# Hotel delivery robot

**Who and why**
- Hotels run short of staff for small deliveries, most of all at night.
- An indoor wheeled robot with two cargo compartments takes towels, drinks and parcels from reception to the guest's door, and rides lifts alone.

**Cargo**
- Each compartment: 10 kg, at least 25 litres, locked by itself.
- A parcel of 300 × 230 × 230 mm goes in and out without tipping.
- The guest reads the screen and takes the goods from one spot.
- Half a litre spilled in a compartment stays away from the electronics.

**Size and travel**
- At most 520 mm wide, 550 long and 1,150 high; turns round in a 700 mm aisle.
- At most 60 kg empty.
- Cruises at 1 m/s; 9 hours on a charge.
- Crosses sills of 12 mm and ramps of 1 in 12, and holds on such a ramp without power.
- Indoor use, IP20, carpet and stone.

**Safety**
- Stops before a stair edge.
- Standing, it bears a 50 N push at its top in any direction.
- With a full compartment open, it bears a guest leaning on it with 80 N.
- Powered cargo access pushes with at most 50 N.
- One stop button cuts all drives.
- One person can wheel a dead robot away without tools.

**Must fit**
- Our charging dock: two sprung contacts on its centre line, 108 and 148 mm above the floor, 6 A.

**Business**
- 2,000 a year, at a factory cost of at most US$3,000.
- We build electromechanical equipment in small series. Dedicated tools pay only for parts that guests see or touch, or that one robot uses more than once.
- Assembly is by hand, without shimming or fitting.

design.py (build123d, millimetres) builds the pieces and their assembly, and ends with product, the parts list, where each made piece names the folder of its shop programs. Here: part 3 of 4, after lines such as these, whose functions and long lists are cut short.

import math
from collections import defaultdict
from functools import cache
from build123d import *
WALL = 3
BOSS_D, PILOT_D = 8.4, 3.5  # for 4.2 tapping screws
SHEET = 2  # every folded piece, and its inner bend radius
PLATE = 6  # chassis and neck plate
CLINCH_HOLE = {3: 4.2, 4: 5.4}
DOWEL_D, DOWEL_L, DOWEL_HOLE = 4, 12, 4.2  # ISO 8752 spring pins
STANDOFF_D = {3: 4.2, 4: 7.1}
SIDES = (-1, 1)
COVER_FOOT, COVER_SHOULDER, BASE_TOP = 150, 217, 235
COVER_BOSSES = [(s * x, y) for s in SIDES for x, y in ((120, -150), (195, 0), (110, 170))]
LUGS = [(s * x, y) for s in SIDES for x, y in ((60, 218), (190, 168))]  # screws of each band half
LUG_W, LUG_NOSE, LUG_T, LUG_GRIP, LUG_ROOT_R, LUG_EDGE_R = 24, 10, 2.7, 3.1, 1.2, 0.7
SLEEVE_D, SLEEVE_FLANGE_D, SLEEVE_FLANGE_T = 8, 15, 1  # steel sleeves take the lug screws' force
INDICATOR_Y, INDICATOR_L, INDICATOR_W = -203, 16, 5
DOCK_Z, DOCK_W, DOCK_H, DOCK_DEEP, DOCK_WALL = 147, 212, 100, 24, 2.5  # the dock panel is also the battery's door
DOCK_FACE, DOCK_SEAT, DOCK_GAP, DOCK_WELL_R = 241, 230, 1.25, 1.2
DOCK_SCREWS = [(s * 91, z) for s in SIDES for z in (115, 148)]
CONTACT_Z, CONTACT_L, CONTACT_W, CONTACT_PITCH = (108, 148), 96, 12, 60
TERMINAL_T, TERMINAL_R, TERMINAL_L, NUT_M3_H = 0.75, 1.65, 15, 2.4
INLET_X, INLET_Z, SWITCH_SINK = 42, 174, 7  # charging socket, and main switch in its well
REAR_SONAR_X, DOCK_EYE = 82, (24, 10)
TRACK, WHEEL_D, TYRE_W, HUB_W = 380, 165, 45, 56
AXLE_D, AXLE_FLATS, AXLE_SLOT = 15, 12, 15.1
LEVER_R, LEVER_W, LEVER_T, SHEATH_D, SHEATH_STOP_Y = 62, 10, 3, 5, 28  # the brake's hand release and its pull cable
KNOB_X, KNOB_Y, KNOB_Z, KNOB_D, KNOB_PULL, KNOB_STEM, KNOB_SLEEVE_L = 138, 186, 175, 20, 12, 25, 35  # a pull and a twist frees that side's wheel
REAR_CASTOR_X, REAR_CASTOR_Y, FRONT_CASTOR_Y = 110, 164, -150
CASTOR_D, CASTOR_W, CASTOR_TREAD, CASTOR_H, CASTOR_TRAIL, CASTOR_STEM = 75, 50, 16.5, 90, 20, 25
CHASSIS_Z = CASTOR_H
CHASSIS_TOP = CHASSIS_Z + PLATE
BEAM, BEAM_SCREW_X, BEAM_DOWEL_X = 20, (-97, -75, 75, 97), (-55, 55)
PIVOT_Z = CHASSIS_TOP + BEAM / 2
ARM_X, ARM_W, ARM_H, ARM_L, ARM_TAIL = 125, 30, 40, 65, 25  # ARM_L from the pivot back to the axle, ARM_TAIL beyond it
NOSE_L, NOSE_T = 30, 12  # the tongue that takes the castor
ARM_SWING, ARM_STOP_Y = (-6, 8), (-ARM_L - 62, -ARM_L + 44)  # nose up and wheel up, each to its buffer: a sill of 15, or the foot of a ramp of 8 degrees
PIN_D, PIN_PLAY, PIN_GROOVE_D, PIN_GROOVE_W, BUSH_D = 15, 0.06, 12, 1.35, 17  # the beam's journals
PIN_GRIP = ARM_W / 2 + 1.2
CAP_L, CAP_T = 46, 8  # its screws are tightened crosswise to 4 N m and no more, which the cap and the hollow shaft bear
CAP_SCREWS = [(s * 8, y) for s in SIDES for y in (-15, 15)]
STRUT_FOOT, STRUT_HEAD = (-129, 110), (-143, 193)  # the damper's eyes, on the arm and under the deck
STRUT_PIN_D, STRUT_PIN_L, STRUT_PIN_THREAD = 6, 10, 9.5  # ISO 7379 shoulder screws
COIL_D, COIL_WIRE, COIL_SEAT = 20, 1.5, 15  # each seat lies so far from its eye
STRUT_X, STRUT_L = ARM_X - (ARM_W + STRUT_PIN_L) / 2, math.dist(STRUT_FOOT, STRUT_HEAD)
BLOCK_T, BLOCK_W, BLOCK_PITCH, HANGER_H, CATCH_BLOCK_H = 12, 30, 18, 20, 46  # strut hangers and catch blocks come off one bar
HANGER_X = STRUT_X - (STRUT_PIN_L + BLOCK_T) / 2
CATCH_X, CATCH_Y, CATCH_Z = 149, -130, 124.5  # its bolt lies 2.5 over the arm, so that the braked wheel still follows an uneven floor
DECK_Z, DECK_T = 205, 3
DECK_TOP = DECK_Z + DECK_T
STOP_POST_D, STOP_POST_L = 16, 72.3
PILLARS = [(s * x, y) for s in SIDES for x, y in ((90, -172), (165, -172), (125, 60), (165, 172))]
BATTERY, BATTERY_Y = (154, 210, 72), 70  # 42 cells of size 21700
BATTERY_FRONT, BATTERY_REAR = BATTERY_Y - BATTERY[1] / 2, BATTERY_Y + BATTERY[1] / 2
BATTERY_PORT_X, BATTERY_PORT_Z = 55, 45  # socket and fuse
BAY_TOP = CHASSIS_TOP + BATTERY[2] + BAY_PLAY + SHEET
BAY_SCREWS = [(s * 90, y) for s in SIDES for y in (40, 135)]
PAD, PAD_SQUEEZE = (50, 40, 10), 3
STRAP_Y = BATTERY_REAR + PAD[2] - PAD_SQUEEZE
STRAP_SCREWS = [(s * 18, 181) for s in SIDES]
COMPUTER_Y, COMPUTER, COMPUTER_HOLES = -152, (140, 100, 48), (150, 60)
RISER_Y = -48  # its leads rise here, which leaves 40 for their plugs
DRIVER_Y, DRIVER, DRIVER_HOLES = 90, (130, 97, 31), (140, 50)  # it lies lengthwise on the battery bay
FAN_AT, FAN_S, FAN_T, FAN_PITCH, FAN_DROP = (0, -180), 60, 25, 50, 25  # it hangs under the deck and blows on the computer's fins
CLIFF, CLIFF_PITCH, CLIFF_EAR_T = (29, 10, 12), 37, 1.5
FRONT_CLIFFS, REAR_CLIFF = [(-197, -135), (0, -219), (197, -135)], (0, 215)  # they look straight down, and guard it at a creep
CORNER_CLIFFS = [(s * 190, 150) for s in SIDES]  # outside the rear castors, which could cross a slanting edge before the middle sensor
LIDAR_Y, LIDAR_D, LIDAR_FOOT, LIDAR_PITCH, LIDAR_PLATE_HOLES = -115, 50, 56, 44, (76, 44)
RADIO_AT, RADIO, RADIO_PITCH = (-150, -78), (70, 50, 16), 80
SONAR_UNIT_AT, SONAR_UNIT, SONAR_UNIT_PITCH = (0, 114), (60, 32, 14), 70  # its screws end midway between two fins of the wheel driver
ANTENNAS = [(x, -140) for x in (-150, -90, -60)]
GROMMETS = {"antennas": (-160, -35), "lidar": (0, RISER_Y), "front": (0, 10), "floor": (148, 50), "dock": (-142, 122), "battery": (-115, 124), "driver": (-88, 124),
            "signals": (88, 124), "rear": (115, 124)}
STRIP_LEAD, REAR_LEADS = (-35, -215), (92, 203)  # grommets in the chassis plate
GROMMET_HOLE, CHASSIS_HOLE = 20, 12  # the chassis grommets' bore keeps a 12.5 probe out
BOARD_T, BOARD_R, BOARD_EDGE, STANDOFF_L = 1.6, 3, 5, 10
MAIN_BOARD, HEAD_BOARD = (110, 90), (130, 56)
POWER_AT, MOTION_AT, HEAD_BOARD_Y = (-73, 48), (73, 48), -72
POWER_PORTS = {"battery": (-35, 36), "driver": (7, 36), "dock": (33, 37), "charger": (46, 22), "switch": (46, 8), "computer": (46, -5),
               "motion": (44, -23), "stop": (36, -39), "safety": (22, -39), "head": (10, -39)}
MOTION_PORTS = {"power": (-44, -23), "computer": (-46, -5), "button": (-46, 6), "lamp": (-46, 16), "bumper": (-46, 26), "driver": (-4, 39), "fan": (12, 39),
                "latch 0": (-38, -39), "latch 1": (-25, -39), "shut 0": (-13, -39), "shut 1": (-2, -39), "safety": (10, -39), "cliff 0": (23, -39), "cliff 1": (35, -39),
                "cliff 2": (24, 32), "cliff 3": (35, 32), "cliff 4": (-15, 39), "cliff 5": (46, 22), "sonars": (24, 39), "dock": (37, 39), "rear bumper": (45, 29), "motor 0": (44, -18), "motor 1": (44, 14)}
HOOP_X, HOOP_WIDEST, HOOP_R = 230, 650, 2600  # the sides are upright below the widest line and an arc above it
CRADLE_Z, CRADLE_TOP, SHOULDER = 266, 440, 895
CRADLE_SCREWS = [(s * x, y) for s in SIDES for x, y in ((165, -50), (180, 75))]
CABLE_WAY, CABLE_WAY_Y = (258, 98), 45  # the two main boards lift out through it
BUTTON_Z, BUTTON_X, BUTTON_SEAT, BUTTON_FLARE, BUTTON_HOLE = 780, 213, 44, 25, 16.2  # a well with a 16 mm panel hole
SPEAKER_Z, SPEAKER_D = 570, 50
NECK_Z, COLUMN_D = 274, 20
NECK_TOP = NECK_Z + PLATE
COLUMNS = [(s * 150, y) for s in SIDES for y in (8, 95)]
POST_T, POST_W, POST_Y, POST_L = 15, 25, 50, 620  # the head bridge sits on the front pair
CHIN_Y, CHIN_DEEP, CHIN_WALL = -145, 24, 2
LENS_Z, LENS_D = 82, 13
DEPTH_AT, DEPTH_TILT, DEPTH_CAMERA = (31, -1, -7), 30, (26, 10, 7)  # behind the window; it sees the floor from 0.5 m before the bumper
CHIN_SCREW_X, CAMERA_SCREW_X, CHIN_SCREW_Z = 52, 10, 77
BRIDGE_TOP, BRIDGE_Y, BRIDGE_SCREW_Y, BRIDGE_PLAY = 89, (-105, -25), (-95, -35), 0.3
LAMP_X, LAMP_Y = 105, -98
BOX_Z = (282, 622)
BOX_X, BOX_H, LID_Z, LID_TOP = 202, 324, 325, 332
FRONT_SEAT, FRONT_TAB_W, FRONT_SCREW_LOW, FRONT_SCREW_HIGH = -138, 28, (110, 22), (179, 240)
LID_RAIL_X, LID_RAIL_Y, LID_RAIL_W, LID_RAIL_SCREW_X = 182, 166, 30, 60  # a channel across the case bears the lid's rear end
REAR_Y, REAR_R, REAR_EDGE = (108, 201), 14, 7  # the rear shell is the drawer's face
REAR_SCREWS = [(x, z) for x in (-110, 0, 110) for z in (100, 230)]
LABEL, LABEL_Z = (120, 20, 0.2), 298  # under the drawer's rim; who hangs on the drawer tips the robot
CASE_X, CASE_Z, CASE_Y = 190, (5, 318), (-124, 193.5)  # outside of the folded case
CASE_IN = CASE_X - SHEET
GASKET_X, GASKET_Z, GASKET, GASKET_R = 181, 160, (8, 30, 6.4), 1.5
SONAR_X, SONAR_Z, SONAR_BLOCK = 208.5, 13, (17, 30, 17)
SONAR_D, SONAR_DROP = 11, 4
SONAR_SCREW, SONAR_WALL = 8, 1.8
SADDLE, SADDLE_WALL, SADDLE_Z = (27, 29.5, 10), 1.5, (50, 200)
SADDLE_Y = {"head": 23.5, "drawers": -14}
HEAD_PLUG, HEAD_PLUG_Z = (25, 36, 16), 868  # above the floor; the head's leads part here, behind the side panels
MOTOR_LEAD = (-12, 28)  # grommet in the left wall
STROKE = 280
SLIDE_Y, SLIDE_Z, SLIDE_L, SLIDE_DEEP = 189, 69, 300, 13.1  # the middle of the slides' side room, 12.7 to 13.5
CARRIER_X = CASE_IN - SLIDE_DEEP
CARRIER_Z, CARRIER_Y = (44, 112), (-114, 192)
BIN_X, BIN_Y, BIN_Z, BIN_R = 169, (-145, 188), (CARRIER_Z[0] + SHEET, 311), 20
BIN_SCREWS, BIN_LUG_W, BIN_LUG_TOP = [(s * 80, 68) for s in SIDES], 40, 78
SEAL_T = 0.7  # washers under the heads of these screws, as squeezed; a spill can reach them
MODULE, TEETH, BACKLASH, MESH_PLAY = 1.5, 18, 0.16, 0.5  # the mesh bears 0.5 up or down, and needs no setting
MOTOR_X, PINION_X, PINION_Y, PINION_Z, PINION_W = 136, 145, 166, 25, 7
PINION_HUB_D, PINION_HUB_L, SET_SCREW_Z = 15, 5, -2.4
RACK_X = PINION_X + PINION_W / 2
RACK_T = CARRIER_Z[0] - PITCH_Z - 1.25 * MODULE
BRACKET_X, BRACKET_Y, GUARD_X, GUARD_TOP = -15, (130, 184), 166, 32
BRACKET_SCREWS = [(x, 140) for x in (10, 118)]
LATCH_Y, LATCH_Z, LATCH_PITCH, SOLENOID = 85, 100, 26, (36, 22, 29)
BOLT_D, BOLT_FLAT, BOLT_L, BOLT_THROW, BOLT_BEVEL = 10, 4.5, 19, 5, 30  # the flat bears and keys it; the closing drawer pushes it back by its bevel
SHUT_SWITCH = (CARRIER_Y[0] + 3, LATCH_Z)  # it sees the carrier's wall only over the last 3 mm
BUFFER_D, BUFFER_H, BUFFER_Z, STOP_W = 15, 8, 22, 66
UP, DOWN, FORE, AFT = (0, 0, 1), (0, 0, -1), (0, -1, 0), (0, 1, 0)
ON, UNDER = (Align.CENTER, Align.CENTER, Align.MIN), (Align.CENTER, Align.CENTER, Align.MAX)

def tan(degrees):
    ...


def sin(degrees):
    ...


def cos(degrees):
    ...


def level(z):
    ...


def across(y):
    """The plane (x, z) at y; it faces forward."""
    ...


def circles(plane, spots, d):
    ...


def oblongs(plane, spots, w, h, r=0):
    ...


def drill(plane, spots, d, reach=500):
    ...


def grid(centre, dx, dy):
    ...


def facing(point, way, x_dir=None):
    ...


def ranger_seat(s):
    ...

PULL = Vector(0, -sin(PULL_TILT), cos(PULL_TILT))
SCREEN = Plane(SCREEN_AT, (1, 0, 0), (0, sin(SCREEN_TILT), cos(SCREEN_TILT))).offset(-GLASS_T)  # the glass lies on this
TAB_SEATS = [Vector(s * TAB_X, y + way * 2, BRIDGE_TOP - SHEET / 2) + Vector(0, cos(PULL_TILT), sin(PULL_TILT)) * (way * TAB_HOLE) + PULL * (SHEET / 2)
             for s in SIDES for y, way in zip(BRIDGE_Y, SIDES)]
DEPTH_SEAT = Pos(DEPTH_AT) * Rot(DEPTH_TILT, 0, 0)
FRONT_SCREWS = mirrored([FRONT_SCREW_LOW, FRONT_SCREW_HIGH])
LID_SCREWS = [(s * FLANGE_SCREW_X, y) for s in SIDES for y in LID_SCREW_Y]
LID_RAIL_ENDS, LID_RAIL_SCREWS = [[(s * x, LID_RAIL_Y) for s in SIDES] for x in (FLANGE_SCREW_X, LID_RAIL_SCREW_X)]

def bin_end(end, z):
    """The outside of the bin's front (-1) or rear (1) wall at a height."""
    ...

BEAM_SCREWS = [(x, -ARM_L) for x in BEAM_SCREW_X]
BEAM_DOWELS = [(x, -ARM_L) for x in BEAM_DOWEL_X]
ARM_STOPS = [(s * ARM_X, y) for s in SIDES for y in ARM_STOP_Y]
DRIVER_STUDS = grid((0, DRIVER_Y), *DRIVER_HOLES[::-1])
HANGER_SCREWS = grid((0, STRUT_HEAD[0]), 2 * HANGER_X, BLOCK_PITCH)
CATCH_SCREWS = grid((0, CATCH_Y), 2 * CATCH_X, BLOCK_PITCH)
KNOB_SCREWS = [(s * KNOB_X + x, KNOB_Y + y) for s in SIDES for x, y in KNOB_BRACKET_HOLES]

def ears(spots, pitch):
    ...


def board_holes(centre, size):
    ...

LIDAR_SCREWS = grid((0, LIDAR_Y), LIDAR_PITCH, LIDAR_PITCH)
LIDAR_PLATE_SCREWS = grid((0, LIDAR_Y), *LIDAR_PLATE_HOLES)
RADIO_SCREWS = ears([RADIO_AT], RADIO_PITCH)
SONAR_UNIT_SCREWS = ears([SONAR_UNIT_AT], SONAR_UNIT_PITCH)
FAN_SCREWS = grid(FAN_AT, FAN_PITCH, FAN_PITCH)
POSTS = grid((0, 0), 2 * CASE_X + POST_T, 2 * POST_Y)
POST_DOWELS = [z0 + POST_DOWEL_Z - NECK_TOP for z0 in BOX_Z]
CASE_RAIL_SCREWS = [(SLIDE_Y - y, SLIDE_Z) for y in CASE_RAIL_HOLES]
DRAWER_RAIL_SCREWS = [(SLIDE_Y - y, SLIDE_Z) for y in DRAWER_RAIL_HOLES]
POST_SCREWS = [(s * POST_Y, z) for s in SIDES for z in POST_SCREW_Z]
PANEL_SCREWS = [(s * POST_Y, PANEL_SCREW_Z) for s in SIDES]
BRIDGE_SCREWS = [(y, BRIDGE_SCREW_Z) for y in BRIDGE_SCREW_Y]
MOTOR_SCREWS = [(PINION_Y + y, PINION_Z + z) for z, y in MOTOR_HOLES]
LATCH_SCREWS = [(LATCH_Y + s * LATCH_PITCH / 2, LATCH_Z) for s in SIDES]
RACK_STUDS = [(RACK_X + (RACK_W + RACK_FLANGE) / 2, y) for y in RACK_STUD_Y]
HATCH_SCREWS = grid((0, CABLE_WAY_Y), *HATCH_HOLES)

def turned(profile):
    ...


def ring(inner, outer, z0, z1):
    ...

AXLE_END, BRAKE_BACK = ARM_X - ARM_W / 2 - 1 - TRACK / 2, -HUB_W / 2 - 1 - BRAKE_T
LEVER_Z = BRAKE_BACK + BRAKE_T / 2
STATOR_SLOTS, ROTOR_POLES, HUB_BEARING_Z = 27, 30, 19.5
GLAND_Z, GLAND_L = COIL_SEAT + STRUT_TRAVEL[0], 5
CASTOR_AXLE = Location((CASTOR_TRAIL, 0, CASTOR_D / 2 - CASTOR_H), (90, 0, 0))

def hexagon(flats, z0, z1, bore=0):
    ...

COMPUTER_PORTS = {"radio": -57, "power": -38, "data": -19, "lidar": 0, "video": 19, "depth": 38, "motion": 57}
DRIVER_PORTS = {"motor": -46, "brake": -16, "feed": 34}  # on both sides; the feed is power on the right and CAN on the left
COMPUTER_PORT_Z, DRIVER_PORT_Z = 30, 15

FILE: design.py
def make_dock_sensor():
    with BuildPart() as sensor:
        extrude(oblongs(level(0), [(0, 0)], *DOCK_EYE, 2), -DOCK_WALL)
        extrude(oblongs(level(-DOCK_WALL), [(0, 0)], DOCK_EYE[0] + 10, DOCK_EYE[1] + 10, 2), -10)
    return sensor.part


def make_head_plug():
    with BuildPart() as plug:
        extrude(oblongs(level(0), [(0, 0)], *HEAD_PLUG[:2], 1), HEAD_PLUG[2])
        extrude(oblongs(level(HEAD_PLUG[2]), [(0, 0)], 6, 16), 2)  # its catch
    return plug.part


def make_antenna():
    with BuildPart() as antenna:
        Box(14, 50, 1, align=UNDER)
    return antenna.part


def lamp(length, diodes):
    with BuildPart() as strip:
        Box(length, 8, 1.6, align=ON)
        with GridLocations(length / diodes, 0, diodes, 1):
            Box(5, 5, 3.2, align=ON)
    return strip.part


def make_brow_lamp():
    return lamp(50, 3)


def make_indicator_lamp():
    return lamp(14, 1)


def make_camera():
    with BuildPart() as camera:
        extrude(oblongs(level(-CHIN_DEEP), [(0, -2)], 28, 17, 3), 16)
        add(turned([(0, -8), (4.5, -8), (4.5, -1), (2, -0.2), (0, 0)]))
        drill(level(-CHIN_DEEP), [(s * CAMERA_SCREW_X, CHIN_SCREW_Z - LENS_Z) for s in SIDES], 3, 6)
    return camera.part


def make_depth_camera():
    with BuildPart() as camera:
        Box(*DEPTH_CAMERA, align=UNDER)
        extrude(circles(level(0), ears([(0, 0)], 8), 5), 0.5)  # lens and emitter
    return camera.part


def make_lens_ring():
    return turned([(4.5, -8), (LENS_D / 2, -8), (LENS_D / 2, 0.6), (LENS_D / 2 - 1, 0.6), (4.5, -1)])


def make_ultrasonic_sensor():
    with BuildPart() as sensor:
        add(turned([(0, -12), (SONAR_D / 2 + 0.6, -12), (SONAR_D / 2 + 0.6, -SONAR_WALL), (SONAR_D / 2, -SONAR_WALL), (SONAR_D / 2, 0), (0, 0)]))
        mesh = [(1.7 * i, 1.7 * j) for i in range(-2, 3) for j in range(-2, 3) if abs(i * j) < 4]
        extrude(oblongs(level(0), mesh, 1.1, 1.1), -0.5, mode=Mode.SUBTRACT)
    return sensor.part


def make_speaker():
    r = SPEAKER_D / 2
    return turned([(0, -3), (7, -4), (r - 3, -1), (r - 3, 0), (r, 0), (r, -3), (13, -6), (13, -10), (0, -10)])


def make_stop_switch():
    with BuildPart() as switch:
        add(turned([(0, -12), (7.4, -12), (7.4, -9.5), (8, -9.5), (8, 0), (10, 0), (10, 4, 1.2), (6.6, 4), (6.6, 0), (0, 0)]))
        extrude(oblongs(level(-12), grid((0, 0), 7, 7), 2.8, 0.5), -5)  # solder tabs
    return switch.part


def make_stop_button():
    return turned([(0, 0), (6.6, 0), (6.6, 9), (14.5, 9, 1.5), (14.5, 20, 6), (0, 20)])


def make_stop_nut():
    with BuildPart() as nut:
        add(ring(8, 10, -6, -2))
        drill(level(0), [(10 * cos(a), 10 * sin(a)) for a in range(0, 360, 30)], 2)
    return nut.part


def make_start_button():
    return turned([(0, -18), (7, -18), (7, -12), (8, -12), (8, 0), (9, 0), (8, 1.5), (6.2, 1.5), (6.2, 1), (6, 1), (6, 2), (0, 2)])


def make_start_nut():
    return hexagon(19, -WALL - 3, -WALL, 16)


def make_main_switch():
    with BuildPart() as switch:
        add(turned([(0, -14), (10, -14), (10, -6), (10.6, -DOCK_WALL), (10, -DOCK_WALL), (10, 0), (11.5, 0), (11.5, 2, 1), (0, 2)]))
        Cylinder(8.3, 8, rotation=(10, 0, 0))
        extrude(oblongs(level(-14), [(0, s * 3.5) for s in SIDES], 4.8, 0.8), -8)
    return switch.part


def make_charge_socket():
    return turned([(0, -18), (3, -18), (3, -14), (6, -14), (6, 0), (6.9, 0), (6.9, 2), (3.15, 2), (3.15, -8), (1.2, -8), (1.2, 0), (0, 0)])


def make_socket_nut():
    return hexagon(14, -DOCK_WALL - 4.3, -DOCK_WALL, 12)


# ======== Bought: small parts and fasteners

def make_bush():
    r = BUSH_D / 2
    return turned([(PIN_D / 2, -11), (r - 0.4, -11), (r + 0.04, -10.2), (r + 0.04, 0), (r + 3, 0), (r + 3, 1), (PIN_D / 2, 1)])


def make_buffer():
    return turned([(0, -6), (2, -6), (2, 0), (BUFFER_D / 2, 0), (BUFFER_D / 2, BUFFER_H, 1), (0, BUFFER_H)])


def make_lug_sleeve():
    r, flange = SLEEVE_D / 2 + 0.04, SLEEVE_FLANGE_D / 2
    return turned([(2.8, -SLEEVE_FLANGE_T), (flange, -SLEEVE_FLANGE_T), (flange, 0), (r, 0), (r, LUG_GRIP - 0.4), (r - 0.3, LUG_GRIP), (2.8, LUG_GRIP)])


def make_spring_pin():
    r = DOWEL_D / 2 + 0.02
    with BuildPart() as pin:
        add(turned([(r - 0.8, 0), (r - 0.3, 0), (r, 0.7), (r, DOWEL_L - 0.7), (r - 0.3, DOWEL_L), (r - 0.8, DOWEL_L)]))
        Box(DOWEL_D, 0.3, DOWEL_L, align=(Align.MIN, Align.CENTER, Align.MIN), mode=Mode.SUBTRACT)
    return pin.part


def make_battery_pad():
    with BuildPart() as pad:
        Box(*PAD, align=ON)
    return pad.part


def make_drawer_label():
    with BuildPart() as label:
        extrude(oblongs(level(0), [(0, 0)], *LABEL[:2], 3), LABEL[2])
    return label.part


def make_seal_washer():
    return ring(2.1, 4, 0, SEAL_T)


def make_grommet(panel, hole=GROMMET_HOLE):
    r = hole / 2
    with BuildPart() as grommet:
        add(turned([(r - 1.1, -panel - 5), (r - 0.4, -panel - 5), (r + 0.35, -panel - 0.1), (r - 0.1, -panel - 0.1), (r - 0.1, 0), (r + 1.5, 0), (r + 1.5, 1.5, 0.6), (r - 1.1, 1.5, 1)]))
        with PolarLocations(r, 6):
            Box(4, 1.5, panel + 5, align=UNDER, mode=Mode.SUBTRACT)
    return grommet.part


def make_wire_saddle():
    w, h, deep = SADDLE
    with BuildPart() as saddle:
        extrude(oblongs(across(0), [(0, h / 2)], w, h, 3), deep / 2, both=True)
        extrude(oblongs(level(0), [(0, 0)], w, 25, 2), SADDLE_WALL)
        extrude(oblongs(across(0), [(0, h / 2)], w - 2 * SADDLE_WALL, h - 2 * SADDLE_WALL, 1.5), deep, both=True, mode=Mode.SUBTRACT)
        with Locations((0, 0, h)):
            Box(1, 3 * deep, 3 * SADDLE_WALL, rotation=(0, 0, 30), mode=Mode.SUBTRACT)  # the leads are pushed in here
    return saddle.part


def make_ring_terminal():
    with BuildPart() as terminal:
        with BuildSketch():
            Circle(2.85)
            Rectangle(4.8, 2.8, align=(Align.MIN, Align.CENTER))
            Circle(1.6, mode=Mode.SUBTRACT)
        extrude(amount=TERMINAL_T)
        with Locations(facing((0, 0, TERMINAL_R), (1, 0, 0))):
            add(ring(TERMINAL_R - TERMINAL_T, TERMINAL_R, 4.2, 9))
    return terminal.part


def make_terminal_sleeve():
    with BuildPart() as sleeve:
        with Locations(facing((0, 0, TERMINAL_R), (1, 0, 0))):
            add(ring(TERMINAL_R + 0.03, TERMINAL_R + 0.5, 5, TERMINAL_L))
    return sleeve.part


def make_e_clip():
    with BuildPart() as clip:
        add(ring(PIN_GROOVE_D / 2, 11.5, 0, PIN_GROOVE_W - 0.05))
        Box(15, 10.2, 3, align=(Align.MIN, Align.CENTER, Align.CENTER), mode=Mode.SUBTRACT)
    return clip.part


def make_button_screw(d, length):
    head, high, key = {3: (5.7, 1.65, 2), 4: (7.6, 2.2, 2.5), 5: (9.5, 2.75, 3), 6: (10.5, 3.3, 4)}[d]
    with BuildPart() as screw:
        add(turned([(0, -length), (d / 2, -length), (d / 2, 0), (head / 2, 0), (head / 2, high * 0.2), (head * 0.41, high * 0.65), (key * 0.65, high), (0, high)]))
        add(hexagon(key, high * 0.35, high), mode=Mode.SUBTRACT)
    return screw.part


def make_rail_screw():
    with BuildPart() as screw:
        add(turned([(0, -6), (2, -6), (2, 0), (4, 0), (4, 1.5, 0.5), (0, 1.5)]))
        add(hexagon(2, -0.5, 1.5), mode=Mode.SUBTRACT)
    return screw.part


def make_set_screw():
    with BuildPart() as screw:
        add(turned([(0, -5), (1.15, -5), (1.5, -4.65), (1.5, 0), (0, 0)]))
        add(hexagon(1.5, -1.6, 0), mode=Mode.SUBTRACT)
    return screw.part


def make_cap_screw(d, length):
    head, key = {5: (8.5, 4), 6: (10, 5)}[d]
    with BuildPart() as screw:
        add(turned([(0, -length), (d / 2, -length), (d / 2, 0), (head / 2, 0), (head / 2, d), (0, d)]))
        add(hexagon(key, d * 0.45, d), mode=Mode.SUBTRACT)
    return screw.part


def make_shoulder_screw():
    r, top = STRUT_PIN_D / 2, STRUT_PIN_L + 4.5
    with BuildPart() as screw:
        add(turned([(0, -STRUT_PIN_THREAD), (2.5, -STRUT_PIN_THREAD), (2.5, -2.4), (1.93, -2.4), (1.93, 0), (r, 0), (r, STRUT_PIN_L), (5, STRUT_PIN_L), (5, top), (0, top)]))
        add(hexagon(3, top - 2.4, top), mode=Mode.SUBTRACT)
    return screw.part


def make_tapping_screw(d, length):
    head, high = 1.9 * d, 0.83 * d
    with BuildPart() as screw:
        add(turned([(0, -length), (0.1 * d, -length), (d / 2, 0.8 * d - length), (d / 2, 0), (head / 2, 0), (head / 2, high * 0.58), (head * 0.34, high), (0, high)]))
        with Locations((0, 0, high)):
            for turn in (0, 90):
                Box(d, 0.2 * d, high, rotation=(0, 0, turn), mode=Mode.SUBTRACT)
    return screw.part


def make_clinch_nut(d):
    body, high = {3: (6.3, 1.5), 4: (7.9, 2)}[d]
    return turned([(d / 2, -0.9), (CLINCH_HOLE[d] / 2, -0.9), (CLINCH_HOLE[d] / 2, 0), (body / 2, 0), (body / 2, high), (d / 2, high)])


def make_standoff(d, length):
    return ring(d / 2, STANDOFF_D[d] / 2, 0, length)


def make_stud():
    return ring(0, 1.5, 0, 12)


def make_castor_nut():
    with BuildPart() as nut:
        add(hexagon(16, 0, 8.4, 10))
        add(turned([(5, 8.4), (7.5, 8.4), (7.5, 11.4, 1.1), (5, 11.4)]))
    return nut.part


# ======== Where each copy lies, what it moves with, and the order of assembly

places, bodies = defaultdict(list), defaultdict(list, frame=[])
joins, joints, loops, springs, couples, stops, drives = [], [], [], [], [], [], []
HEAD, CHIN_SEAT = Pos(0, 0, SHOULDER), facing((0, CHIN_Y, SHOULDER + LENS_Z), FORE, (1, 0, 0))
HAND, LEVELS = ("right", "left"), ("lower", "upper")  # the robot's left is at +x


def place(piece, *locations, body="frame"):
    names = [f"{piece}-{len(places[piece]) + k + 1}" for k in range(len(locations))]
    places[piece] += locations
    bodies[body] += names
    return names


def put(names, way=UP, travel=60):
    return {"put": names, "from": list(way), "travel": travel}


def led(names, *path):
    """Pieces that go in by several straight moves, given from their place outward."""
    return {"put": names, "path": [list(move) for move in path]}


def group(name, steps, way, travel):
    return [{"group": name, "steps": steps}, put(["@" + name], way, travel)]


def joined(names, host, how):
    joins.extend([name, host[0], how] for name in names)
    return names


def fasten(piece, points, way, body="frame", travel=40):
    """Screws or nuts that come from way and bear at the points."""
    return put(place(piece, *[facing(p, way) for p in points], body=body), way, travel)


def clinch(d, points, way, host, body="frame"):
    step = fasten(f"Clinch nut M{d}", points, way, body, 8)
    joined(step["put"], host, "press")
    return step


def at_height(spots, z):
    return [(x, y, z) for x, y in spots]


def on_side(spots, x, z0):
    return [(x, y, z0 + z) for y, z in spots]


def on_end(spots, y, z0=0):
    return [(x, y, z0 + z) for x, z in spots]


def hinge(name, on, at, axis, **more):
    joints.append({"name": name, "type": "hinge", "on": on, "moves": name, "at": list(at), "axis": list(axis), **more})


def slide(name, at, axis, travel, **more):
    joints.append({"name": name, "type": "slide", "on": "frame", "moves": name, "at": list(at), "axis": list(axis), "range": [0, travel], **more})


def fit_castor(x, y, on, grip):
    name = f"{'front' if y < 0 else 'rear'} {HAND[x > 0]} castor"
    seat = Pos(x, y, CASTOR_H) * Rot(0, 0, 90)
    unit = place("Castor stem", seat, body=on) + place("Castor hood", seat, body=name)
    unit += place("Castor wheel", seat * CASTOR_AXLE, body=name + " wheel")
    hinge(name, on, (x, y, CASTOR_H), UP)
    hinge(name + " wheel", name, (x, y + CASTOR_TRAIL, CASTOR_D / 2), (1, 0, 0))  # its two treads turn each by itself
    return [put(unit, DOWN, 30), fasten("Castor nut", [(x, y, CASTOR_H + grip)], UP, on)]


def fit_strut(s):
    """Its foot is screwed to the arm on the bench, and its head to the hanger once the deck is on."""
    arm, strut, inward = HAND[s > 0] + " arm", HAND[s > 0] + " strut", (-s, 0, 0)
    foot, head = Vector(s * STRUT_X, *STRUT_FOOT), Vector(s * STRUT_X, *STRUT_HEAD)
    way, rod = (head - foot).normalized(), strut + " rod"
    seat = facing(foot, way, (1, 0, 0))
    coil = place("Strut spring", seat * Pos(0, 0, COIL_SEAT), body=strut)
    hinge(strut, "frame", head, (1, 0, 0))
    joints.append({"name": rod, "type": "slide", "on": strut, "moves": rod, "at": list(foot + way * GLAND_Z), "axis": list(way)})
    loops.append({"between": [rod, arm], "at": list(foot), "axis": [1, 0, 0]})
    springs.append({"copy": coil[0], "from": [rod, list(foot + way * COIL_SEAT)], "to": [strut, list(head - way * COIL_SEAT)]})
    return [put(place("Strut cylinder", seat, body=strut) + place("Strut rod", seat, body=rod) + coil, inward),
            fasten("Shoulder screw", [(s * (ARM_X - ARM_W / 2), *STRUT_FOOT)], inward, arm)]


def fit_catch(s):
    """It is fed with the wheel's brake: drawn while the robot drives, and thrown by its spring when it stands or has no power."""
    name, inward = HAND[s > 0] + " catch", (-s, 0, 0)
    seat = facing((s * (CATCH_X + BLOCK_T / 2), CATCH_Y, CATCH_Z), inward, UP)
    unit = place("Catch solenoid", seat) + place("Catch bolt", seat, body=name)
    slide(name, seat.position, (s, 0, 0), BOLT_THROW)
    drives.append({"joint": name, "by": unit, "rated": 3, "peak": 5, "speed": 100})
    return group(name, [put(place("Catch block", Pos(s * CATCH_X, CATCH_Y, CHASSIS_TOP))), put(unit, (s, 0, 0)),
                        fasten("Screw M3x16", [(s * (CATCH_X - BLOCK_T / 2), CATCH_Y, CATCH_Z + t * LATCH_PITCH / 2) for t in SIDES], inward)], UP, 60)


def fit_release(s):
    """The knob that frees one wheel's brake by hand; a quarter turn locks it out"""
    name, seat = HAND[s > 0] + " release", facing((s * KNOB_X, KNOB_Y, KNOB_Z), AFT)
    unit = place("Release sleeve", seat) + place("Release knob", seat, body=name)
    slide(name, seat.position, AFT, KNOB_PULL, holds_by=unit)
    couples.append({"follows": HAND[s > 0] + " brake lever", "drive": name, "ratio": math.degrees(1 / LEVER_R), "cable": True})
    return [put(unit, AFT), put(place("Release nut", seat), FORE, 35)]


def fit_arm(s):
    """An arm with its hub motor and strut, pushed on the beam's journal."""
    side, x, out = HAND[s > 0], s * ARM_X, (s, 0, 0)
    arm, wheel, release = side + " arm", side + " wheel", side + " brake lever"
    hub = facing((s * TRACK / 2, 0, WHEEL_D / 2), out, (0, s, 0))
    bearings = [hub * Pos(0, 0, t * HUB_BEARING_Z) for t in SIDES]
    fixed = [name for piece in ("Hub stator", "Hub shaft", "Hub winding", "Hub encoder", "Hub brake") for name in place(piece, hub, body=arm)]
    turning = [name for piece in ("Hub rotor", "Hub inner cover", "Hub outer cover", "Hub seal", "Hub brake disc", "Tyre") for name in place(piece, hub, body=wheel)]
    motor = fixed + turning + place("Hub bearing inner", *bearings, body=arm) + place("Hub bearing outer", *bearings, body=wheel) + place("Brake lever", hub, body=release)
    lever = place("Suspension arm", Pos(x, -ARM_L, PIVOT_Z), body=arm)
    cap_z = (WHEEL_D - AXLE_FLATS) / 2 - CAP_T
    steps = [put(lever)]
    steps += [put(joined(place("Bush", facing((x + t * ARM_W / 2, -ARM_L, PIVOT_Z), (t, 0, 0)), body=arm), lever, "press"), (t, 0, 0), 15) for t in SIDES]
    steps += [put(motor, DOWN), put(place("Axle cap", Pos(x, 0, cap_z), body=arm), DOWN), fasten("Cap screw M6x20", [(x + u, v, cap_z) for u, v in CAP_SCREWS], DOWN, arm)]
    hinge(arm, "frame", (x, -ARM_L, PIVOT_Z), (1, 0, 0), range=list(ARM_SWING), after={side + " catch": BOLT_THROW})  # it follows the floor
    hinge(wheel, arm, hub.position, (1, 0, 0))
    hinge(release, arm, (hub * Pos(0, 0, LEVER_Z)).position, (-1, 0, 0), range=[0, math.degrees(KNOB_PULL / LEVER_R)])
    steps += fit_strut(s)
    drives.append({"joint": wheel, "by": [fixed[0], turning[0]], "rated": 5, "peak": 12, "speed": 695, "brake": True})  # the wheel driver holds it to 1 m/s
    stops.extend({"joint": arm, "at": at, "between": [lever[0], f"Buffer-{ARM_STOPS.index((x, y)) + 1}"]} for at, y in zip(ARM_SWING, ARM_STOP_Y))
    return [*group(side + " drive", steps, out, 50), put(place("E-clip", facing((x + s * (PIN_GRIP + 0.05), -ARM_L, PIVOT_Z), out, DOWN)), UP, 20)]


def fit_bay():
    bay = place("Battery bay", Location())
    steps = [put(bay), clinch(4, on_end(STRAP_SCREWS, STRAP_Y - SHEET) + on_end(DOCK_SCREWS, DOCK_SEAT - SHEET), FORE, bay),
             put(joined(place("Stud", *[Pos(p) for p in at_height(DRIVER_STUDS, BAY_TOP - SHEET)]), bay, "press"), DOWN, 15),
             put(place("Wheel driver", Pos(0, DRIVER_Y, BAY_TOP) * Rot(0, 0, 90))), fasten("Nut M3", at_height(DRIVER_STUDS, BAY_TOP + SHEET), UP)]
    return [*group("battery bay", steps, UP, 80), fasten("Screw M5x8", at_height(BAY_SCREWS, CHASSIS_TOP + SHEET), UP)]


def fit_chassis():
    plate, under = place("Chassis plate", Pos(0, 0, CHASSIS_Z)), CHASSIS_Z - CLIFF_EAR_T
    steps = [put(plate), put(joined(place("Spring pin", *[Pos(p) for p in at_height(BEAM_DOWELS, CHASSIS_Z)]), plate, "press"), UP, 15),
             put(joined(place("Chassis grommet", *[Pos(p) for p in at_height([STRIP_LEAD, REAR_LEADS], CHASSIS_TOP)]), plate, "snap"), UP, 15),
             put(place("Cliff sensor", *[Pos(p) for p in at_height(FRONT_CLIFFS + CORNER_CLIFFS, CHASSIS_TOP)]), UP, 20),
             fasten("Screw M3x6", at_height(ears(FRONT_CLIFFS + CORNER_CLIFFS, CLIFF_PITCH), CHASSIS_TOP + CLIFF_EAR_T), UP),
             put(place("Cliff sensor", Pos(*REAR_CLIFF, under)), DOWN, 20), fasten("Screw M3x6", at_height(ears([REAR_CLIFF], CLIFF_PITCH), under), DOWN),
             *group("axle", [put(place("Pivot beam", Pos(0, -ARM_L, PIVOT_Z))), *fit_arm(-1), *fit_arm(1)], UP, 120),
             fasten("Cap screw M5x25", at_height(BEAM_SCREWS, CHASSIS_TOP + BEAM), UP),
             *fit_catch(-1), *fit_catch(1), fasten("Screw M5x16", at_height(CATCH_SCREWS, CHASSIS_Z), DOWN)]
    for s in SIDES:
        steps += fit_castor(s * ARM_X, FRONT_CASTOR_Y, HAND[s > 0] + " arm", NOSE_T) + fit_castor(s * REAR_CASTOR_X, REAR_CASTOR_Y, "frame", PLATE)
    return [*steps, *fit_bay(), put(place("Computer", Pos(0, COMPUTER_Y, CHASSIS_TOP))),
            fasten("Screw M4x6", at_height(grid((0, COMPUTER_Y), *COMPUTER_HOLES), CHASSIS_TOP + SHEET), UP)]


def fit_board(piece, centre, size, under, sheet):
    holes = board_holes(centre, size)
    return [put(joined(place("Standoff", *[Pos(p) for p in at_height(holes, under)]), sheet, "press"), DOWN, 15),
            put(place(piece, Pos(*centre, under + STANDOFF_L))), fasten("Screw M3x6", at_height(holes, under + STANDOFF_L + BOARD_T), UP)]


def fit_deck():
    """In service, radio and lidar come out at the front, the lidar after the computer, and the boards through the lower box's hatch."""
    deck, cover = place("Base deck", Pos(0, 0, DECK_Z)), place("Base cover", Location())
    under, fan_z, stop_z = BASE_TOP - WALL, DECK_TOP - FAN_DROP - FAN_T, DECK_Z - STOP_POST_L
    lidar = [put(place("Lidar plate", Pos(0, LIDAR_Y, DECK_Z - SHEET))), put(place("Lidar", Pos(0, LIDAR_Y, DECK_Z))),
             fasten("Screw M3x6", at_height(LIDAR_SCREWS, DECK_Z - SHEET), DOWN)]
    steps = [put(deck), clinch(3, at_height(RADIO_SCREWS + LIDAR_PLATE_SCREWS + KNOB_SCREWS, DECK_TOP), UP, deck), clinch(3, at_height(SONAR_UNIT_SCREWS, DECK_Z), DOWN, deck),
             put(joined(place("Fan standoff", *[Pos(p) for p in at_height(FAN_SCREWS, fan_z + FAN_T)]), deck, "press"), UP, 30),
             put(joined(place("Grommet", *[Pos(x, y, DECK_TOP) for x, y in GROMMETS.values()]), deck, "snap"), UP, 15),
             put(place("Pillar", *[Pos(x, y, CHASSIS_TOP) for x, y in PILLARS]) + place("Stop post", *[Pos(x, y, stop_z) for x, y in ARM_STOPS]), DOWN),
             fasten("Screw M6x16", at_height(PILLARS + ARM_STOPS, DECK_TOP), UP), fasten("Buffer", at_height(ARM_STOPS, stop_z), DOWN),
             put(place("Neck column", *[Pos(x, y, DECK_TOP) for x, y in COLUMNS])), fasten("Screw M6x16", at_height(COLUMNS, DECK_Z), DOWN),
             *fit_board("Power board", POWER_AT, MAIN_BOARD, DECK_Z, deck), *fit_board("Motion board", MOTION_AT, MAIN_BOARD, DECK_Z, deck),
             *group("lidar", lidar, DOWN, 60), put(place("Radio", facing((*RADIO_AT, DECK_Z), DOWN, (1, 0, 0))), DOWN),
             put(place("Knob bracket", *[Pos(s * KNOB_X, KNOB_Y, DECK_Z) for s in SIDES]), DOWN),
             fasten("Screw M3x8", at_height(LIDAR_PLATE_SCREWS + RADIO_SCREWS + KNOB_SCREWS, DECK_Z - SHEET), DOWN), *fit_release(-1), *fit_release(1),
             put(place("Strut hanger", *[facing((s * HANGER_X, STRUT_HEAD[0], DECK_Z), DOWN, (1, 0, 0)) for s in SIDES]), DOWN),
             fasten("Screw M5x12", at_height(HANGER_SCREWS, DECK_TOP), UP),
             put(place("Fan", Pos(*FAN_AT, fan_z)), DOWN), fasten("Screw M4x30", at_height(FAN_SCREWS, fan_z), DOWN),
             put(place("Sonar controller", Pos(*SONAR_UNIT_AT, DECK_TOP))), fasten("Screw M3x8", at_height(SONAR_UNIT_SCREWS, DECK_TOP + SHEET), UP),
             put(joined(place("Indicator lamp", Pos(0, INDICATOR_Y, DECK_TOP)), deck, "glue")),
             *group("base cover", [put(cover), put(joined(place("Indicator", Pos(0, INDICATOR_Y, under)), cover, "glue"), DOWN),
                                   *[put(joined(place(side.capitalize() + " corner pad", Location()), cover, "glue"), (s, 0, 0)) for s, side in zip(SIDES, HAND)],
                                   put(joined(place("Antenna", *[Pos(x, y, under) for x, y in ANTENNAS]), cover, "glue"), DOWN)], UP, 140),
             fasten("Tapping screw 4.2x13", at_height(COVER_BOSSES, DECK_Z), DOWN)]
    return [*group("deck", steps, UP, 140), fasten("Screw M6x16", at_height(PILLARS, CHASSIS_Z), DOWN),
            *[fasten("Shoulder screw", [(s * (HANGER_X + BLOCK_T / 2), *STRUT_HEAD)], (s, 0, 0), travel=140) for s in SIDES]]


def fit_band(end):
    name, out, seat = "Rear band" if end > 0 else "Front band", (0, end, 0), CHASSIS_Z - LUG_GRIP
    band, lugs = place(name, Location()), [(x, end * y) for x, y in LUGS]
    steps = [put(band), put(joined(place("Lug sleeve", *[Pos(p) for p in at_height(lugs, seat)]), band, "press"), DOWN, 15),
             put(joined(place("Bumper strip", Rot(0, 0, 90 + 90 * end)), band, "glue"), out, 80)]
    return [*group(name.lower(), steps, out, 260), fasten("Screw M5x10", at_height(lugs, seat - SLEEVE_FLANGE_T), DOWN)]


def fit_battery():
    """It slides in through the dock panel's opening, with the robot on its wheels."""
    strap = place("Battery strap", facing((0, STRAP_Y, CHASSIS_Z), AFT, (-1, 0, 0)))
    pad = joined(place("Battery pad", facing((0, STRAP_Y, CHASSIS_TOP + BATTERY[2] / 2), FORE, (1, 0, 0))), strap, "glue")
    return [put(place("Battery", Pos(0, BATTERY_Y, CHASSIS_TOP)), AFT, 290),
            {"group": "battery strap", "steps": [put(strap), put(pad, FORE)]},
            {**led(["@battery strap"], (0, 0, PLATE + 0.5), (0, 90, 0)), "turn": {"at": [0, STRAP_Y + SHEET, CHASSIS_TOP], "axis": [-1, 0, 0], "angle": 12}},
            fasten("Screw M4x6", on_end(STRAP_SCREWS, STRAP_Y + SHEET), AFT)]


def fit_dock():
    dock, row = facing((0, DOCK_FACE, DOCK_Z), AFT, (-1, 0, 0)), INLET_Z - DOCK_Z
    panel, socket = place("Dock panel", dock), dock * Pos(-INLET_X, row)
    steps = [put(panel)]
    for side, z in zip(SIDES, CONTACT_Z):
        eye = facing((side * CONTACT_PITCH / 2, DOCK_FACE - DOCK_WALL - NUT_M3_H, z), FORE, (-side, 0, 0))
        bar, studs = place("Dock contact", dock * Pos(0, z - DOCK_Z)), [s * CONTACT_PITCH / 2 for s in SIDES]
        pressed = put(joined(place("Stud", *[facing((x, DOCK_FACE + SHEET, z), FORE) for x in studs]), bar, "press"), AFT, 15)
        steps += [*group(f"contact at {z}", [put(bar), pressed], AFT, 20), fasten("Nut M3", [(x, DOCK_FACE - DOCK_WALL, z) for x in studs], FORE),
                  put(place("Ring terminal", eye) + place("Terminal sleeve", eye), FORE, 30), put(place("Nut M3", eye * Pos(0, 0, TERMINAL_T)), FORE, 30)]
    sensors = place("Dock sensor", dock * Pos(0, row)) + place("Ultrasonic sensor", *[dock * Pos(s * REAR_SONAR_X, row, SONAR_WALL - DOCK_WALL) for s in SIDES])
    steps += [put(joined(place("Main switch", dock * Pos(INLET_X, row, -SWITCH_SINK)), panel, "snap"), AFT, 40),
              put(place("Charge socket", socket), AFT, 30), put(place("Socket nut", socket), FORE, 30), put(joined(sensors, panel, "glue"), FORE, 30)]
    return [*group("dock panel", steps, AFT, 60), fasten("Screw M4x8", on_end(DOCK_SCREWS, DOCK_SEAT + DOCK_WALL), AFT)]


def rail_seat(s, z0):
    return facing((s * CASE_IN, SLIDE_Y, z0 + SLIDE_Z), (-s, 0, 0), AFT)

def box_steps(k):
    """A case with its lid, front shell, slides, latch and end switch."""
    name, z0, outward, inward = LEVELS[k], BOX_Z[k], (-1, 0, 0), (1, 0, 0)
    case = place("Box case", Pos(0, 0, z0))
    steps = [put(case), clinch(4, at_height(BRACKET_SCREWS + HATCH_SCREWS, z0 + CASE_Z[0]), DOWN, case),
             *[clinch(4, on_side(CASE_RAIL_SCREWS, s * CASE_X, z0), (s, 0, 0), case) for s in SIDES]]
    for s in SIDES if name == "upper" else ():
        seat = facing((s * SONAR_X, CASE_Y[0], z0 + SONAR_Z), FORE, (1, 0, 0))
        block = place("Sensor block", seat)
        sensor = joined(place("Ultrasonic sensor", seat * Pos(0, -SONAR_DROP, SONAR_BLOCK[2])), block, "glue")
        steps += [*group(f"sensor block {s}", [put(block), put(sensor, AFT)], FORE, 30),
                  fasten("Tapping screw 2.9x9.5", [(s * SONAR_X, CASE_Y[0] + SHEET, z0 + SONAR_Z + SONAR_SCREW)], AFT),
                  put(joined(place("Head plug", facing((s * CASE_X, SADDLE_Y["head"], HEAD_PLUG_Z), (s, 0, 0), AFT)), case, "glue"), (s, 0, 0))]
    steps += [put(place("Front shell", Pos(0, 0, z0)), FORE), fasten("Tapping screw 4.2x13", on_end(FRONT_SCREWS, FRONT_SEAT + SHEET, z0), AFT),
              put(place("Lid rail", Pos(0, LID_RAIL_Y, z0 + CASE_Z[1]))), put(place("Box lid", Pos(0, 0, z0 + LID_Z))),
              fasten("Tapping screw 4.2x13", at_height(LID_SCREWS + LID_RAIL_ENDS, z0 + CASE_Z[1] - SHEET), DOWN),
              fasten("Tapping screw 4.2x9.5", at_height(LID_RAIL_SCREWS, z0 + CASE_Z[1]), DOWN)]
    for s in SIDES:
        saddles = [(SADDLE_Y["head"], z) for z in SADDLE_Z] + [(SADDLE_Y["drawers"], z) for z in SADDLE_Z[s > 0:2 - k]]
        steps += [put(place("Case rail", rail_seat(s, z0)) + place("Middle rail", rail_seat(s, z0), body=f"{name} {HAND[s > 0]} rail"), (-s, 0, 0), 30),
                  fasten("Rail screw", on_side(CASE_RAIL_SCREWS, s * (CASE_IN - 1), z0), (-s, 0, 0)),
                  put(joined(place("Wire saddle", *[facing(p, (s, 0, 0), AFT) for p in on_side(saddles, s * CASE_X, z0)]), case, "glue"), (s, 0, 0))]
    latch = facing((-CASE_X, LATCH_Y, z0 + LATCH_Z), inward, AFT)
    return steps + [
        put(place("Latch solenoid", latch) + place("Latch bolt", latch, body=name + " latch"), outward), fasten("Screw M3x6", on_side(LATCH_SCREWS, -CASE_IN, z0), inward),
        put(place("End switch", facing(*on_side([SHUT_SWITCH], -CASE_X, z0), inward, UP)), outward), fasten("Nut M8", on_side([SHUT_SWITCH], -CASE_IN, z0), inward),
        put(joined(place("Case grommet", facing(*on_side([MOTOR_LEAD], CASE_X, z0), (1, 0, 0))), case, "snap"), (1, 0, 0), 15),
        put(joined(place("Gasket", *[facing((s * GASKET_X, CASE_Y[1], z0 + GASKET_Z), AFT, (1, 0, 0)) for s in SIDES]), case, "glue"), AFT)]


def fit_posts(s):
    steps = []
    for y in (-POST_Y, POST_Y):
        post = place("Post", Pos(s * (CASE_X + POST_T / 2), y, NECK_TOP))
        pins = joined(place("Spring pin", *[facing((s * CASE_IN, y, NECK_TOP + z), (s, 0, 0)) for z in POST_DOWELS]), post, "press")
        steps += group(f"post {s} {y}", [put(post), put(pins, (-s, 0, 0), 15)], (s, 0, 0), 40)
    return steps


def fit_tower():
    """The posts are laid against the boxes from the sides, on pins, so that no width has to match."""
    screws = lambda s, *levels: fasten("Screw M5x16", [p for z0 in levels for p in on_side(POST_SCREWS, s * CASE_IN, z0)], (-s, 0, 0))
    cradle = place("Cradle", Pos(0, 0, CRADLE_Z))
    rangers = joined(place("Floor ranger", *[ranger_seat(s) for s in SIDES]), cradle, "glue")
    steps = [*box_steps(0), *fit_posts(-1), screws(-1, BOX_Z[0]), *group("upper box", box_steps(1), (1, 0, 0), 440), screws(-1, BOX_Z[1]), *fit_posts(1), screws(1, *BOX_Z),
             put(place("Neck plate", Pos(0, 0, NECK_Z)), DOWN), fasten("Screw M6x16", at_height(POSTS, NECK_Z), DOWN),
             *group("cradle", [put(cradle), put(rangers)], DOWN, 200), fasten("Screw M4x16", at_height(CRADLE_SCREWS, CRADLE_Z), DOWN)]
    return [*group("tower", steps, UP, 30), fasten("Screw M6x16", at_height(COLUMNS, NECK_TOP), UP)]


def fit_head():
    bridge, crown = place("Head bridge", HEAD), place("Crown", HEAD)
    chin, behind = CHIN_SEAT, CHIN_Y + CHIN_DEEP + SHEET
    housing, under = place("Camera housing", chin), SHOULDER + BRIDGE_TOP - SHEET
    display = joined(place("Display glass", HEAD * SCREEN.location), crown, "glue") + place("Display panel", HEAD * SCREEN.location)
    steps = [put(bridge), *[clinch(4, on_side(BRIDGE_SCREWS, s * (CASE_X + BRIDGE_PLAY + SHEET), BOX_Z[1]), (s, 0, 0), bridge) for s in SIDES],
             *fit_board("Head board", (0, HEAD_BOARD_Y), HEAD_BOARD, under, bridge),
             put(place("Camera", chin) + place("Lens ring", chin), FORE), fasten("Screw M3x6", [(s * CAMERA_SCREW_X, behind, SHOULDER + CHIN_SCREW_Z) for s in SIDES], AFT),
             *group("camera housing", [put(housing), put(joined(place("Depth camera", chin * DEPTH_SEAT), housing, "glue"), AFT, 30)], FORE, 60),
             fasten("Tapping screw 2.9x9.5", [(s * CHIN_SCREW_X, behind, SHOULDER + CHIN_SCREW_Z) for s in SIDES], AFT),
             put(joined(place("Camera window", chin), housing, "glue"), FORE),
             put(joined(place("Brow lamp", *[facing((s * LAMP_X, LAMP_Y, under), DOWN, (1, 0, 0)) for s in SIDES]), bridge, "glue"), DOWN),
             put(crown, PULL, 160), fasten("Tapping screw 4.2x13", [seat + HEAD.position - PULL * SHEET for seat in TAB_SEATS], -PULL), put(display, SCREEN.z_dir)]
    return [*group("head", steps, UP, 100), *[fasten("Screw M4x8", on_side(BRIDGE_SCREWS, s * CASE_IN, BOX_Z[1]), (-s, 0, 0)) for s in SIDES]]


def fit_side(s):
    out, inward = (s, 0, 0), (-s, 0, 0)
    panel, seat = place("Side panel", Rot(0, 0, 90 - 90 * s) * Pos(HOOP_X, 0, HOOP_WIDEST)), facing((s * BUTTON_X, 0, BUTTON_Z), out, UP)
    steps = [put(panel), put(joined(place("Speaker", facing((s * (HOOP_X - WALL), 0, SPEAKER_Z), out)), panel, "glue"), inward)]
    if s > 0:
        steps += [put(place("Stop switch", seat) + place("Stop button", seat), out), put(place("Stop nut", seat * Pos(0, 0, 2 - WALL)), inward)]
    else:
        steps += [put(place("Start button", seat), out), put(place("Start nut", seat), inward)]
    return [*group(f"side {s}", steps, out, 60), fasten("Tapping screw 4.2x32", [p for z0 in BOX_Z for p in on_side(PANEL_SCREWS, s * CASE_IN, z0)], inward, travel=60)]


def fit_drawer_drive(k, carrier, rack):
    """Built on the bench; it goes in under the carrier, and sideways into mesh."""
    name, z0, out = LEVELS[k], BOX_Z[k], (1, 0, 0)
    drawer, turning, seat = name + " drawer", name + " pinion", facing((MOTOR_X, PINION_Y, z0 + PINION_Z), out, UP)
    hub = seat * Pos(0, 0, PINION_X - MOTOR_X)
    bracket, gearbox, shaft = place("Motor bracket", Pos(0, 0, z0)), place("Gearbox", seat), place("Motor shaft", seat, body=turning)
    pinion, buffer = place("Pinion", hub, body=turning), fasten("Buffer", [(0, BRACKET_Y[1], z0 + BUFFER_Z)], FORE)
    steps = [put(bracket), clinch(4, [(0, BRACKET_Y[1] + SHEET, z0 + BUFFER_Z)], AFT, bracket),
             put(gearbox + place("Drawer motor", seat) + shaft, (-1, 0, 0), 170), fasten("Screw M3x6", on_side(MOTOR_SCREWS, MOTOR_X + SHEET, z0), out),
             put(pinion, out, 30), fasten("Set screw", [(hub * Pos(PINION_HUB_D / 2, 0, SET_SCREW_Z)).position], UP, turning, 15), buffer]
    hinge(turning, "frame", hub.position, (-1, 0, 0))
    couples.append({"follows": turning, "drive": drawer, "ratio": 360 / (math.pi * MODULE * TEETH), "between": [pinion[0], rack[0]]})
    stops.append({"joint": drawer, "at": STROKE, "between": [carrier[0], buffer["put"][0]]})
    # The peak is set by the motion board's current limit. The gearbox does not lock itself: a hand moves the drawer either way.
    drives.append({"joint": drawer, "by": gearbox + shaft, "rated": 36, "peak": 36, "speed": 100})
    return [{"group": name + " drive", "steps": steps}, led([f"@{name} drive"], (-12, 0, 0), (0, 70, 0)),
            fasten("Screw M4x6", at_height(BRACKET_SCREWS, z0 + CASE_Z[0] + 2 * SHEET), UP, travel=60)]


def fit_drawer(k):
    """The hatch closes when the leads are laid and plugged. The bin's two screws are driven with the drawer pulled out."""
    name, z0 = LEVELS[k], BOX_Z[k]
    drawer, latch, origin, floor = name + " drawer", name + " latch", Pos(0, 0, z0), z0 + CASE_Z[0] + SHEET
    hatch = [led(place("Hatch", Pos(0, CABLE_WAY_Y, floor)), (0, 0, 20), (0, 240, 0)), fasten("Screw M4x6", at_height(HATCH_SCREWS, floor + SHEET), UP)]
    carrier, rack = place("Carrier", origin, body=drawer), place("Rack", Pos(RACK_X, PINION_Y, z0 + CARRIER_Z[0]), body=drawer)
    studs = joined(place("Stud", *[facing(p, DOWN) for p in at_height(RACK_STUDS, z0 + BIN_Z[0])], body=drawer), carrier, "press")
    steps = [put(carrier), put(studs, UP, 15), clinch(4, on_end(BIN_SCREWS, bin_end(-1, BIN_LUG_TOP) - SHEET, z0), FORE, carrier, drawer),
             *[clinch(4, on_side(DRAWER_RAIL_SCREWS, s * (CARRIER_X - SHEET), z0), (-s, 0, 0), carrier, drawer) for s in SIDES],
             put(rack, DOWN), fasten("Nut M3", at_height(RACK_STUDS, z0 + CARRIER_Z[0] - RACK_T), DOWN, drawer)]
    slide(latch, (-CASE_X, LATCH_Y, z0 + LATCH_Z), (-1, 0, 0), BOLT_THROW)  # its own spring throws the bolt
    drives.append({"joint": latch, "by": [f"Latch solenoid-{k + 1}", f"Latch bolt-{k + 1}"], "rated": 3, "peak": 5, "speed": 100})
    slide(drawer, (0, SLIDE_Y, z0 + SLIDE_Z), AFT, STROKE, after={latch: BOLT_THROW})
    for s in SIDES:
        steps += [put(place("Drawer rail", rail_seat(s, z0), body=drawer), (s, 0, 0)), fasten("Rail screw", on_side(DRAWER_RAIL_SCREWS, s * (CARRIER_X + 1), z0), (s, 0, 0), drawer)]
        # The drawer runs in the middle rail, which the balls carry along at half its speed
        slide(f"{name} {HAND[s > 0]} rail", (s * (CASE_IN - SLIDE_DEEP / 2), SLIDE_Y, z0 + SLIDE_Z), AFT, STROKE / 2, after={latch: BOLT_THROW, drawer: STROKE})
    shell = place("Rear shell", origin, body=drawer)
    inside = lambda end, spots: [(x, bin_end(end, z - BOSS_D / 2 - WALL) - end * WALL, z0 + z) for x, z in spots]
    tub = [put(place("Bin", Pos(0, 0, z0 + BIN_Z[0]), body=drawer)), put(shell, AFT, 110), fasten("Tapping screw 2.9x9.5", inside(1, REAR_SCREWS), FORE, drawer),
           put(joined(place("Drawer label", facing((0, REAR_Y[1], z0 + LABEL_Z), AFT, (-1, 0, 0)), body=drawer), shell, "glue"), AFT)]
    stops.append({"joint": drawer, "at": 0, "between": [shell[0], f"Gasket-{2 * k + 1}"]})
    carried = group(name + " carrier", steps, AFT, 360)
    carried[1]["aside"] = {f"Latch bolt-{k + 1}": [-BOLT_THROW, 0, 0]}
    return [*hatch, *carried, *fit_drawer_drive(k, carrier, rack), *group(name + " bin", tub, AFT, 360), fasten("Seal washer", inside(-1, BIN_SCREWS), AFT, drawer),
            fasten("Screw M4x8", [(x, y + SEAL_T, z) for x, y, z in inside(-1, BIN_SCREWS)], AFT, drawer)]


# ======== Harness

def cable(d, corners, finish="black rubber", start="frame"):
    """A cable along a polyline, with bends of a little over three diameters."""
    points = [Vector(*p) for p in corners]
    ways = [(q - p).normalized() for p, q in zip(points, points[1:])]
    through = [(points[0], ways[0])]
    for p, a, b in zip(points[1:], ways, ways[1:]):
        back = 3.1 * d * tan(a.get_angle(b) / 2)
        through += [(p - a * back, a), (p + b * back, b)]
    through.append((points[-1], ways[-1]))
    through = [t for k, t in enumerate(through) if k in (0, len(through) - 1) or min((t[0] - through[k - 1][0]).length, (t[0] - points[-1]).length) > 1]
    return {"d": d, "finish": finish, "through": [["frame" if k else start, [round(v, 2) for v in p], [round(v, 3) for v in way]] for k, (p, way) in enumerate(through)]}


BOARD_TOP, LOOM_Z, LOW_Z = DECK_Z + STANDOFF_L + BOARD_T, 248, BAY_TOP + DRIVER_PORT_Z  # leads run over the boards, and under the deck
POWER = {name: (POWER_AT[0] + x, POWER_AT[1] + y, BOARD_TOP) for name, (x, y) in POWER_PORTS.items()}
MOTION = {name: (MOTION_AT[0] + x, MOTION_AT[1] + y, BOARD_TOP) for name, (x, y) in MOTION_PORTS.items()}


def into(port, shift=0.0, loom=LOOM_Z):
    """Down into a socket."""
    x, y, z = port
    return [(x + shift, y, loom), (x + shift, y, z)]


def through(grommet, dx=0.0, dy=0.0, to=LOOM_Z):
    """From under the deck up through a grommet."""
    x, y = GROMMETS[grommet]
    return [(x + dx, y + dy, LOW_Z), (x + dx, y + dy, to)]


def from_computer(name, to=LOW_Z):
    x, z = COMPUTER_PORTS[name], CHASSIS_TOP + COMPUTER_PORT_Z
    return [(x, COMPUTER_Y + COMPUTER[1] / 2 + 3, z), (x, RISER_Y, z), (x, RISER_Y, to)]


def drive_leads():
    driver = lambda s, name, dy=0.0: (s * (DRIVER[1] / 2 + 8), DRIVER_Y + DRIVER_PORTS[name] + dy, LOW_Z)
    cables = [cable(3, [driver(1, "feed"), *through("signals"), *into(MOTION["driver"])], "blue rubber")]
    for s, finish in zip(SIDES, ("black rubber", "red rubber")):
        arm, axle, brake, brake_z = HAND[s > 0] + " arm", s * (TRACK / 2 + AXLE_END), s * (TRACK / 2 + BRAKE_BACK), WHEEL_D / 2 + 22
        riser, pole, pole_z = axle - s * 16, s * 3.6 - BATTERY_PORT_X, CHASSIS_TOP + BATTERY_PORT_Z
        motor, release, catch = driver(s, "motor"), driver(s, "brake"), driver(s, "brake", 5)
        coil, lane = s * (CATCH_X + (BLOCK_T + SOLENOID[2]) / 2), axle - s * 6
        cables += [cable(5, [(axle, 0, WHEEL_D / 2), (riser, 0, WHEEL_D / 2), (riser, 0, LOW_Z), (riser, *motor[1:]), motor], start=arm),
                   cable(2.5, [(brake, 32, brake_z), (axle, 32, brake_z), (axle, 32, LOW_Z), (axle, *release[1:]), release], start=arm),
                   cable(2.5, [(coil, CATCH_Y, CATCH_Z + SOLENOID[0] / 2), (coil, CATCH_Y, LOW_Z), (lane, -ARM_L, LOW_Z), (lane, *catch[1:]), catch]),
                   cable(3.6, [(pole, BATTERY_REAR + 8, pole_z), (pole, 204 + s * 2, pole_z), (pole, 204 + s * 2, LOW_Z), *through("battery", s * 3.6), *into(POWER["battery"], s * 3.6)], finish),
                   cable(3.6, [driver(-1, "feed", s * 3.6), *through("driver", 0, s * 3.6), *into(POWER["driver"], s * 3.6)], finish)]
    return cables


def pull_cables():
    """Each runs from a brake's lever through the sheath's stop, in a bow that follows the arm, to its knob."""
    x, z, cables = TRACK / 2 + LEVER_Z, WHEEL_D / 2 + LEVER_R, []
    for s, side in zip(SIDES, HAND):
        way = [(side + " brake lever", x, LEVER_W / 2, z), (side + " arm", x, SHEATH_STOP_Y + SHEATH_D, z), ("frame", x + 12, KNOB_Y / 2, KNOB_Z - 5),
               ("frame", KNOB_X, KNOB_Y - KNOB_SLEEVE_L, KNOB_Z), (side + " release", KNOB_X, KNOB_Y - KNOB_STEM, KNOB_Z)]
        cables.append({"d": SHEATH_D, "finish": "grey plastic", "through": [[body, [s * u, v, w], list(AFT)] for body, u, v, w in way]})
    return cables


def dock_leads():
    eye_y, behind = DOCK_FACE - DOCK_WALL - NUT_M3_H - TERMINAL_R, 196
    sonar = lambda x: (SONAR_UNIT_AT[0] + x, SONAR_UNIT_AT[1], DECK_TOP + SONAR_UNIT[2])
    inward = lambda x, deep, z=INLET_Z: [(x, DOCK_FACE - deep, z), (x, behind, z)]
    cables = [cable(3, [*inward(INLET_X, 18), (-INLET_X, behind - 6, LOW_Z), *through("dock", 3, 3), *into(POWER["charger"])]),
              cable(3, [*inward(-INLET_X, SWITCH_SINK + 22, INLET_Z + 3.5), *through("dock", -3, 3), *into(POWER["switch"])]),
              cable(2.5, [*inward(0, DOCK_WALL + 10), (INLET_X, behind - 6, LOW_Z), *through("rear", -4), *into(MOTION["dock"])]),
              cable(3, [*into(sonar(0))[::-1], *into(MOTION["sonars"])], "blue rubber")]
    for s, finish, grommet, z in zip(SIDES, ("black rubber", "red rubber"), ("dock", "rear"), CONTACT_Z):
        cables += [cable(3, [(s * (CONTACT_PITCH / 2 - TERMINAL_L), eye_y, z), (-s * 10, eye_y, z), (-s * 10, behind + 10, z), (-s * 10, behind + 10, LOW_Z),
                             (-INLET_X, behind + 2 * s, LOW_Z), *through("dock", s * 2.5, -3.5), *into(POWER["dock"], s * 2.5)], finish),
                   cable(2.5, [*inward(s * REAR_SONAR_X, DOCK_WALL - SONAR_WALL + 12), *through(grommet), *into(sonar(s * 20))])]
    return cables
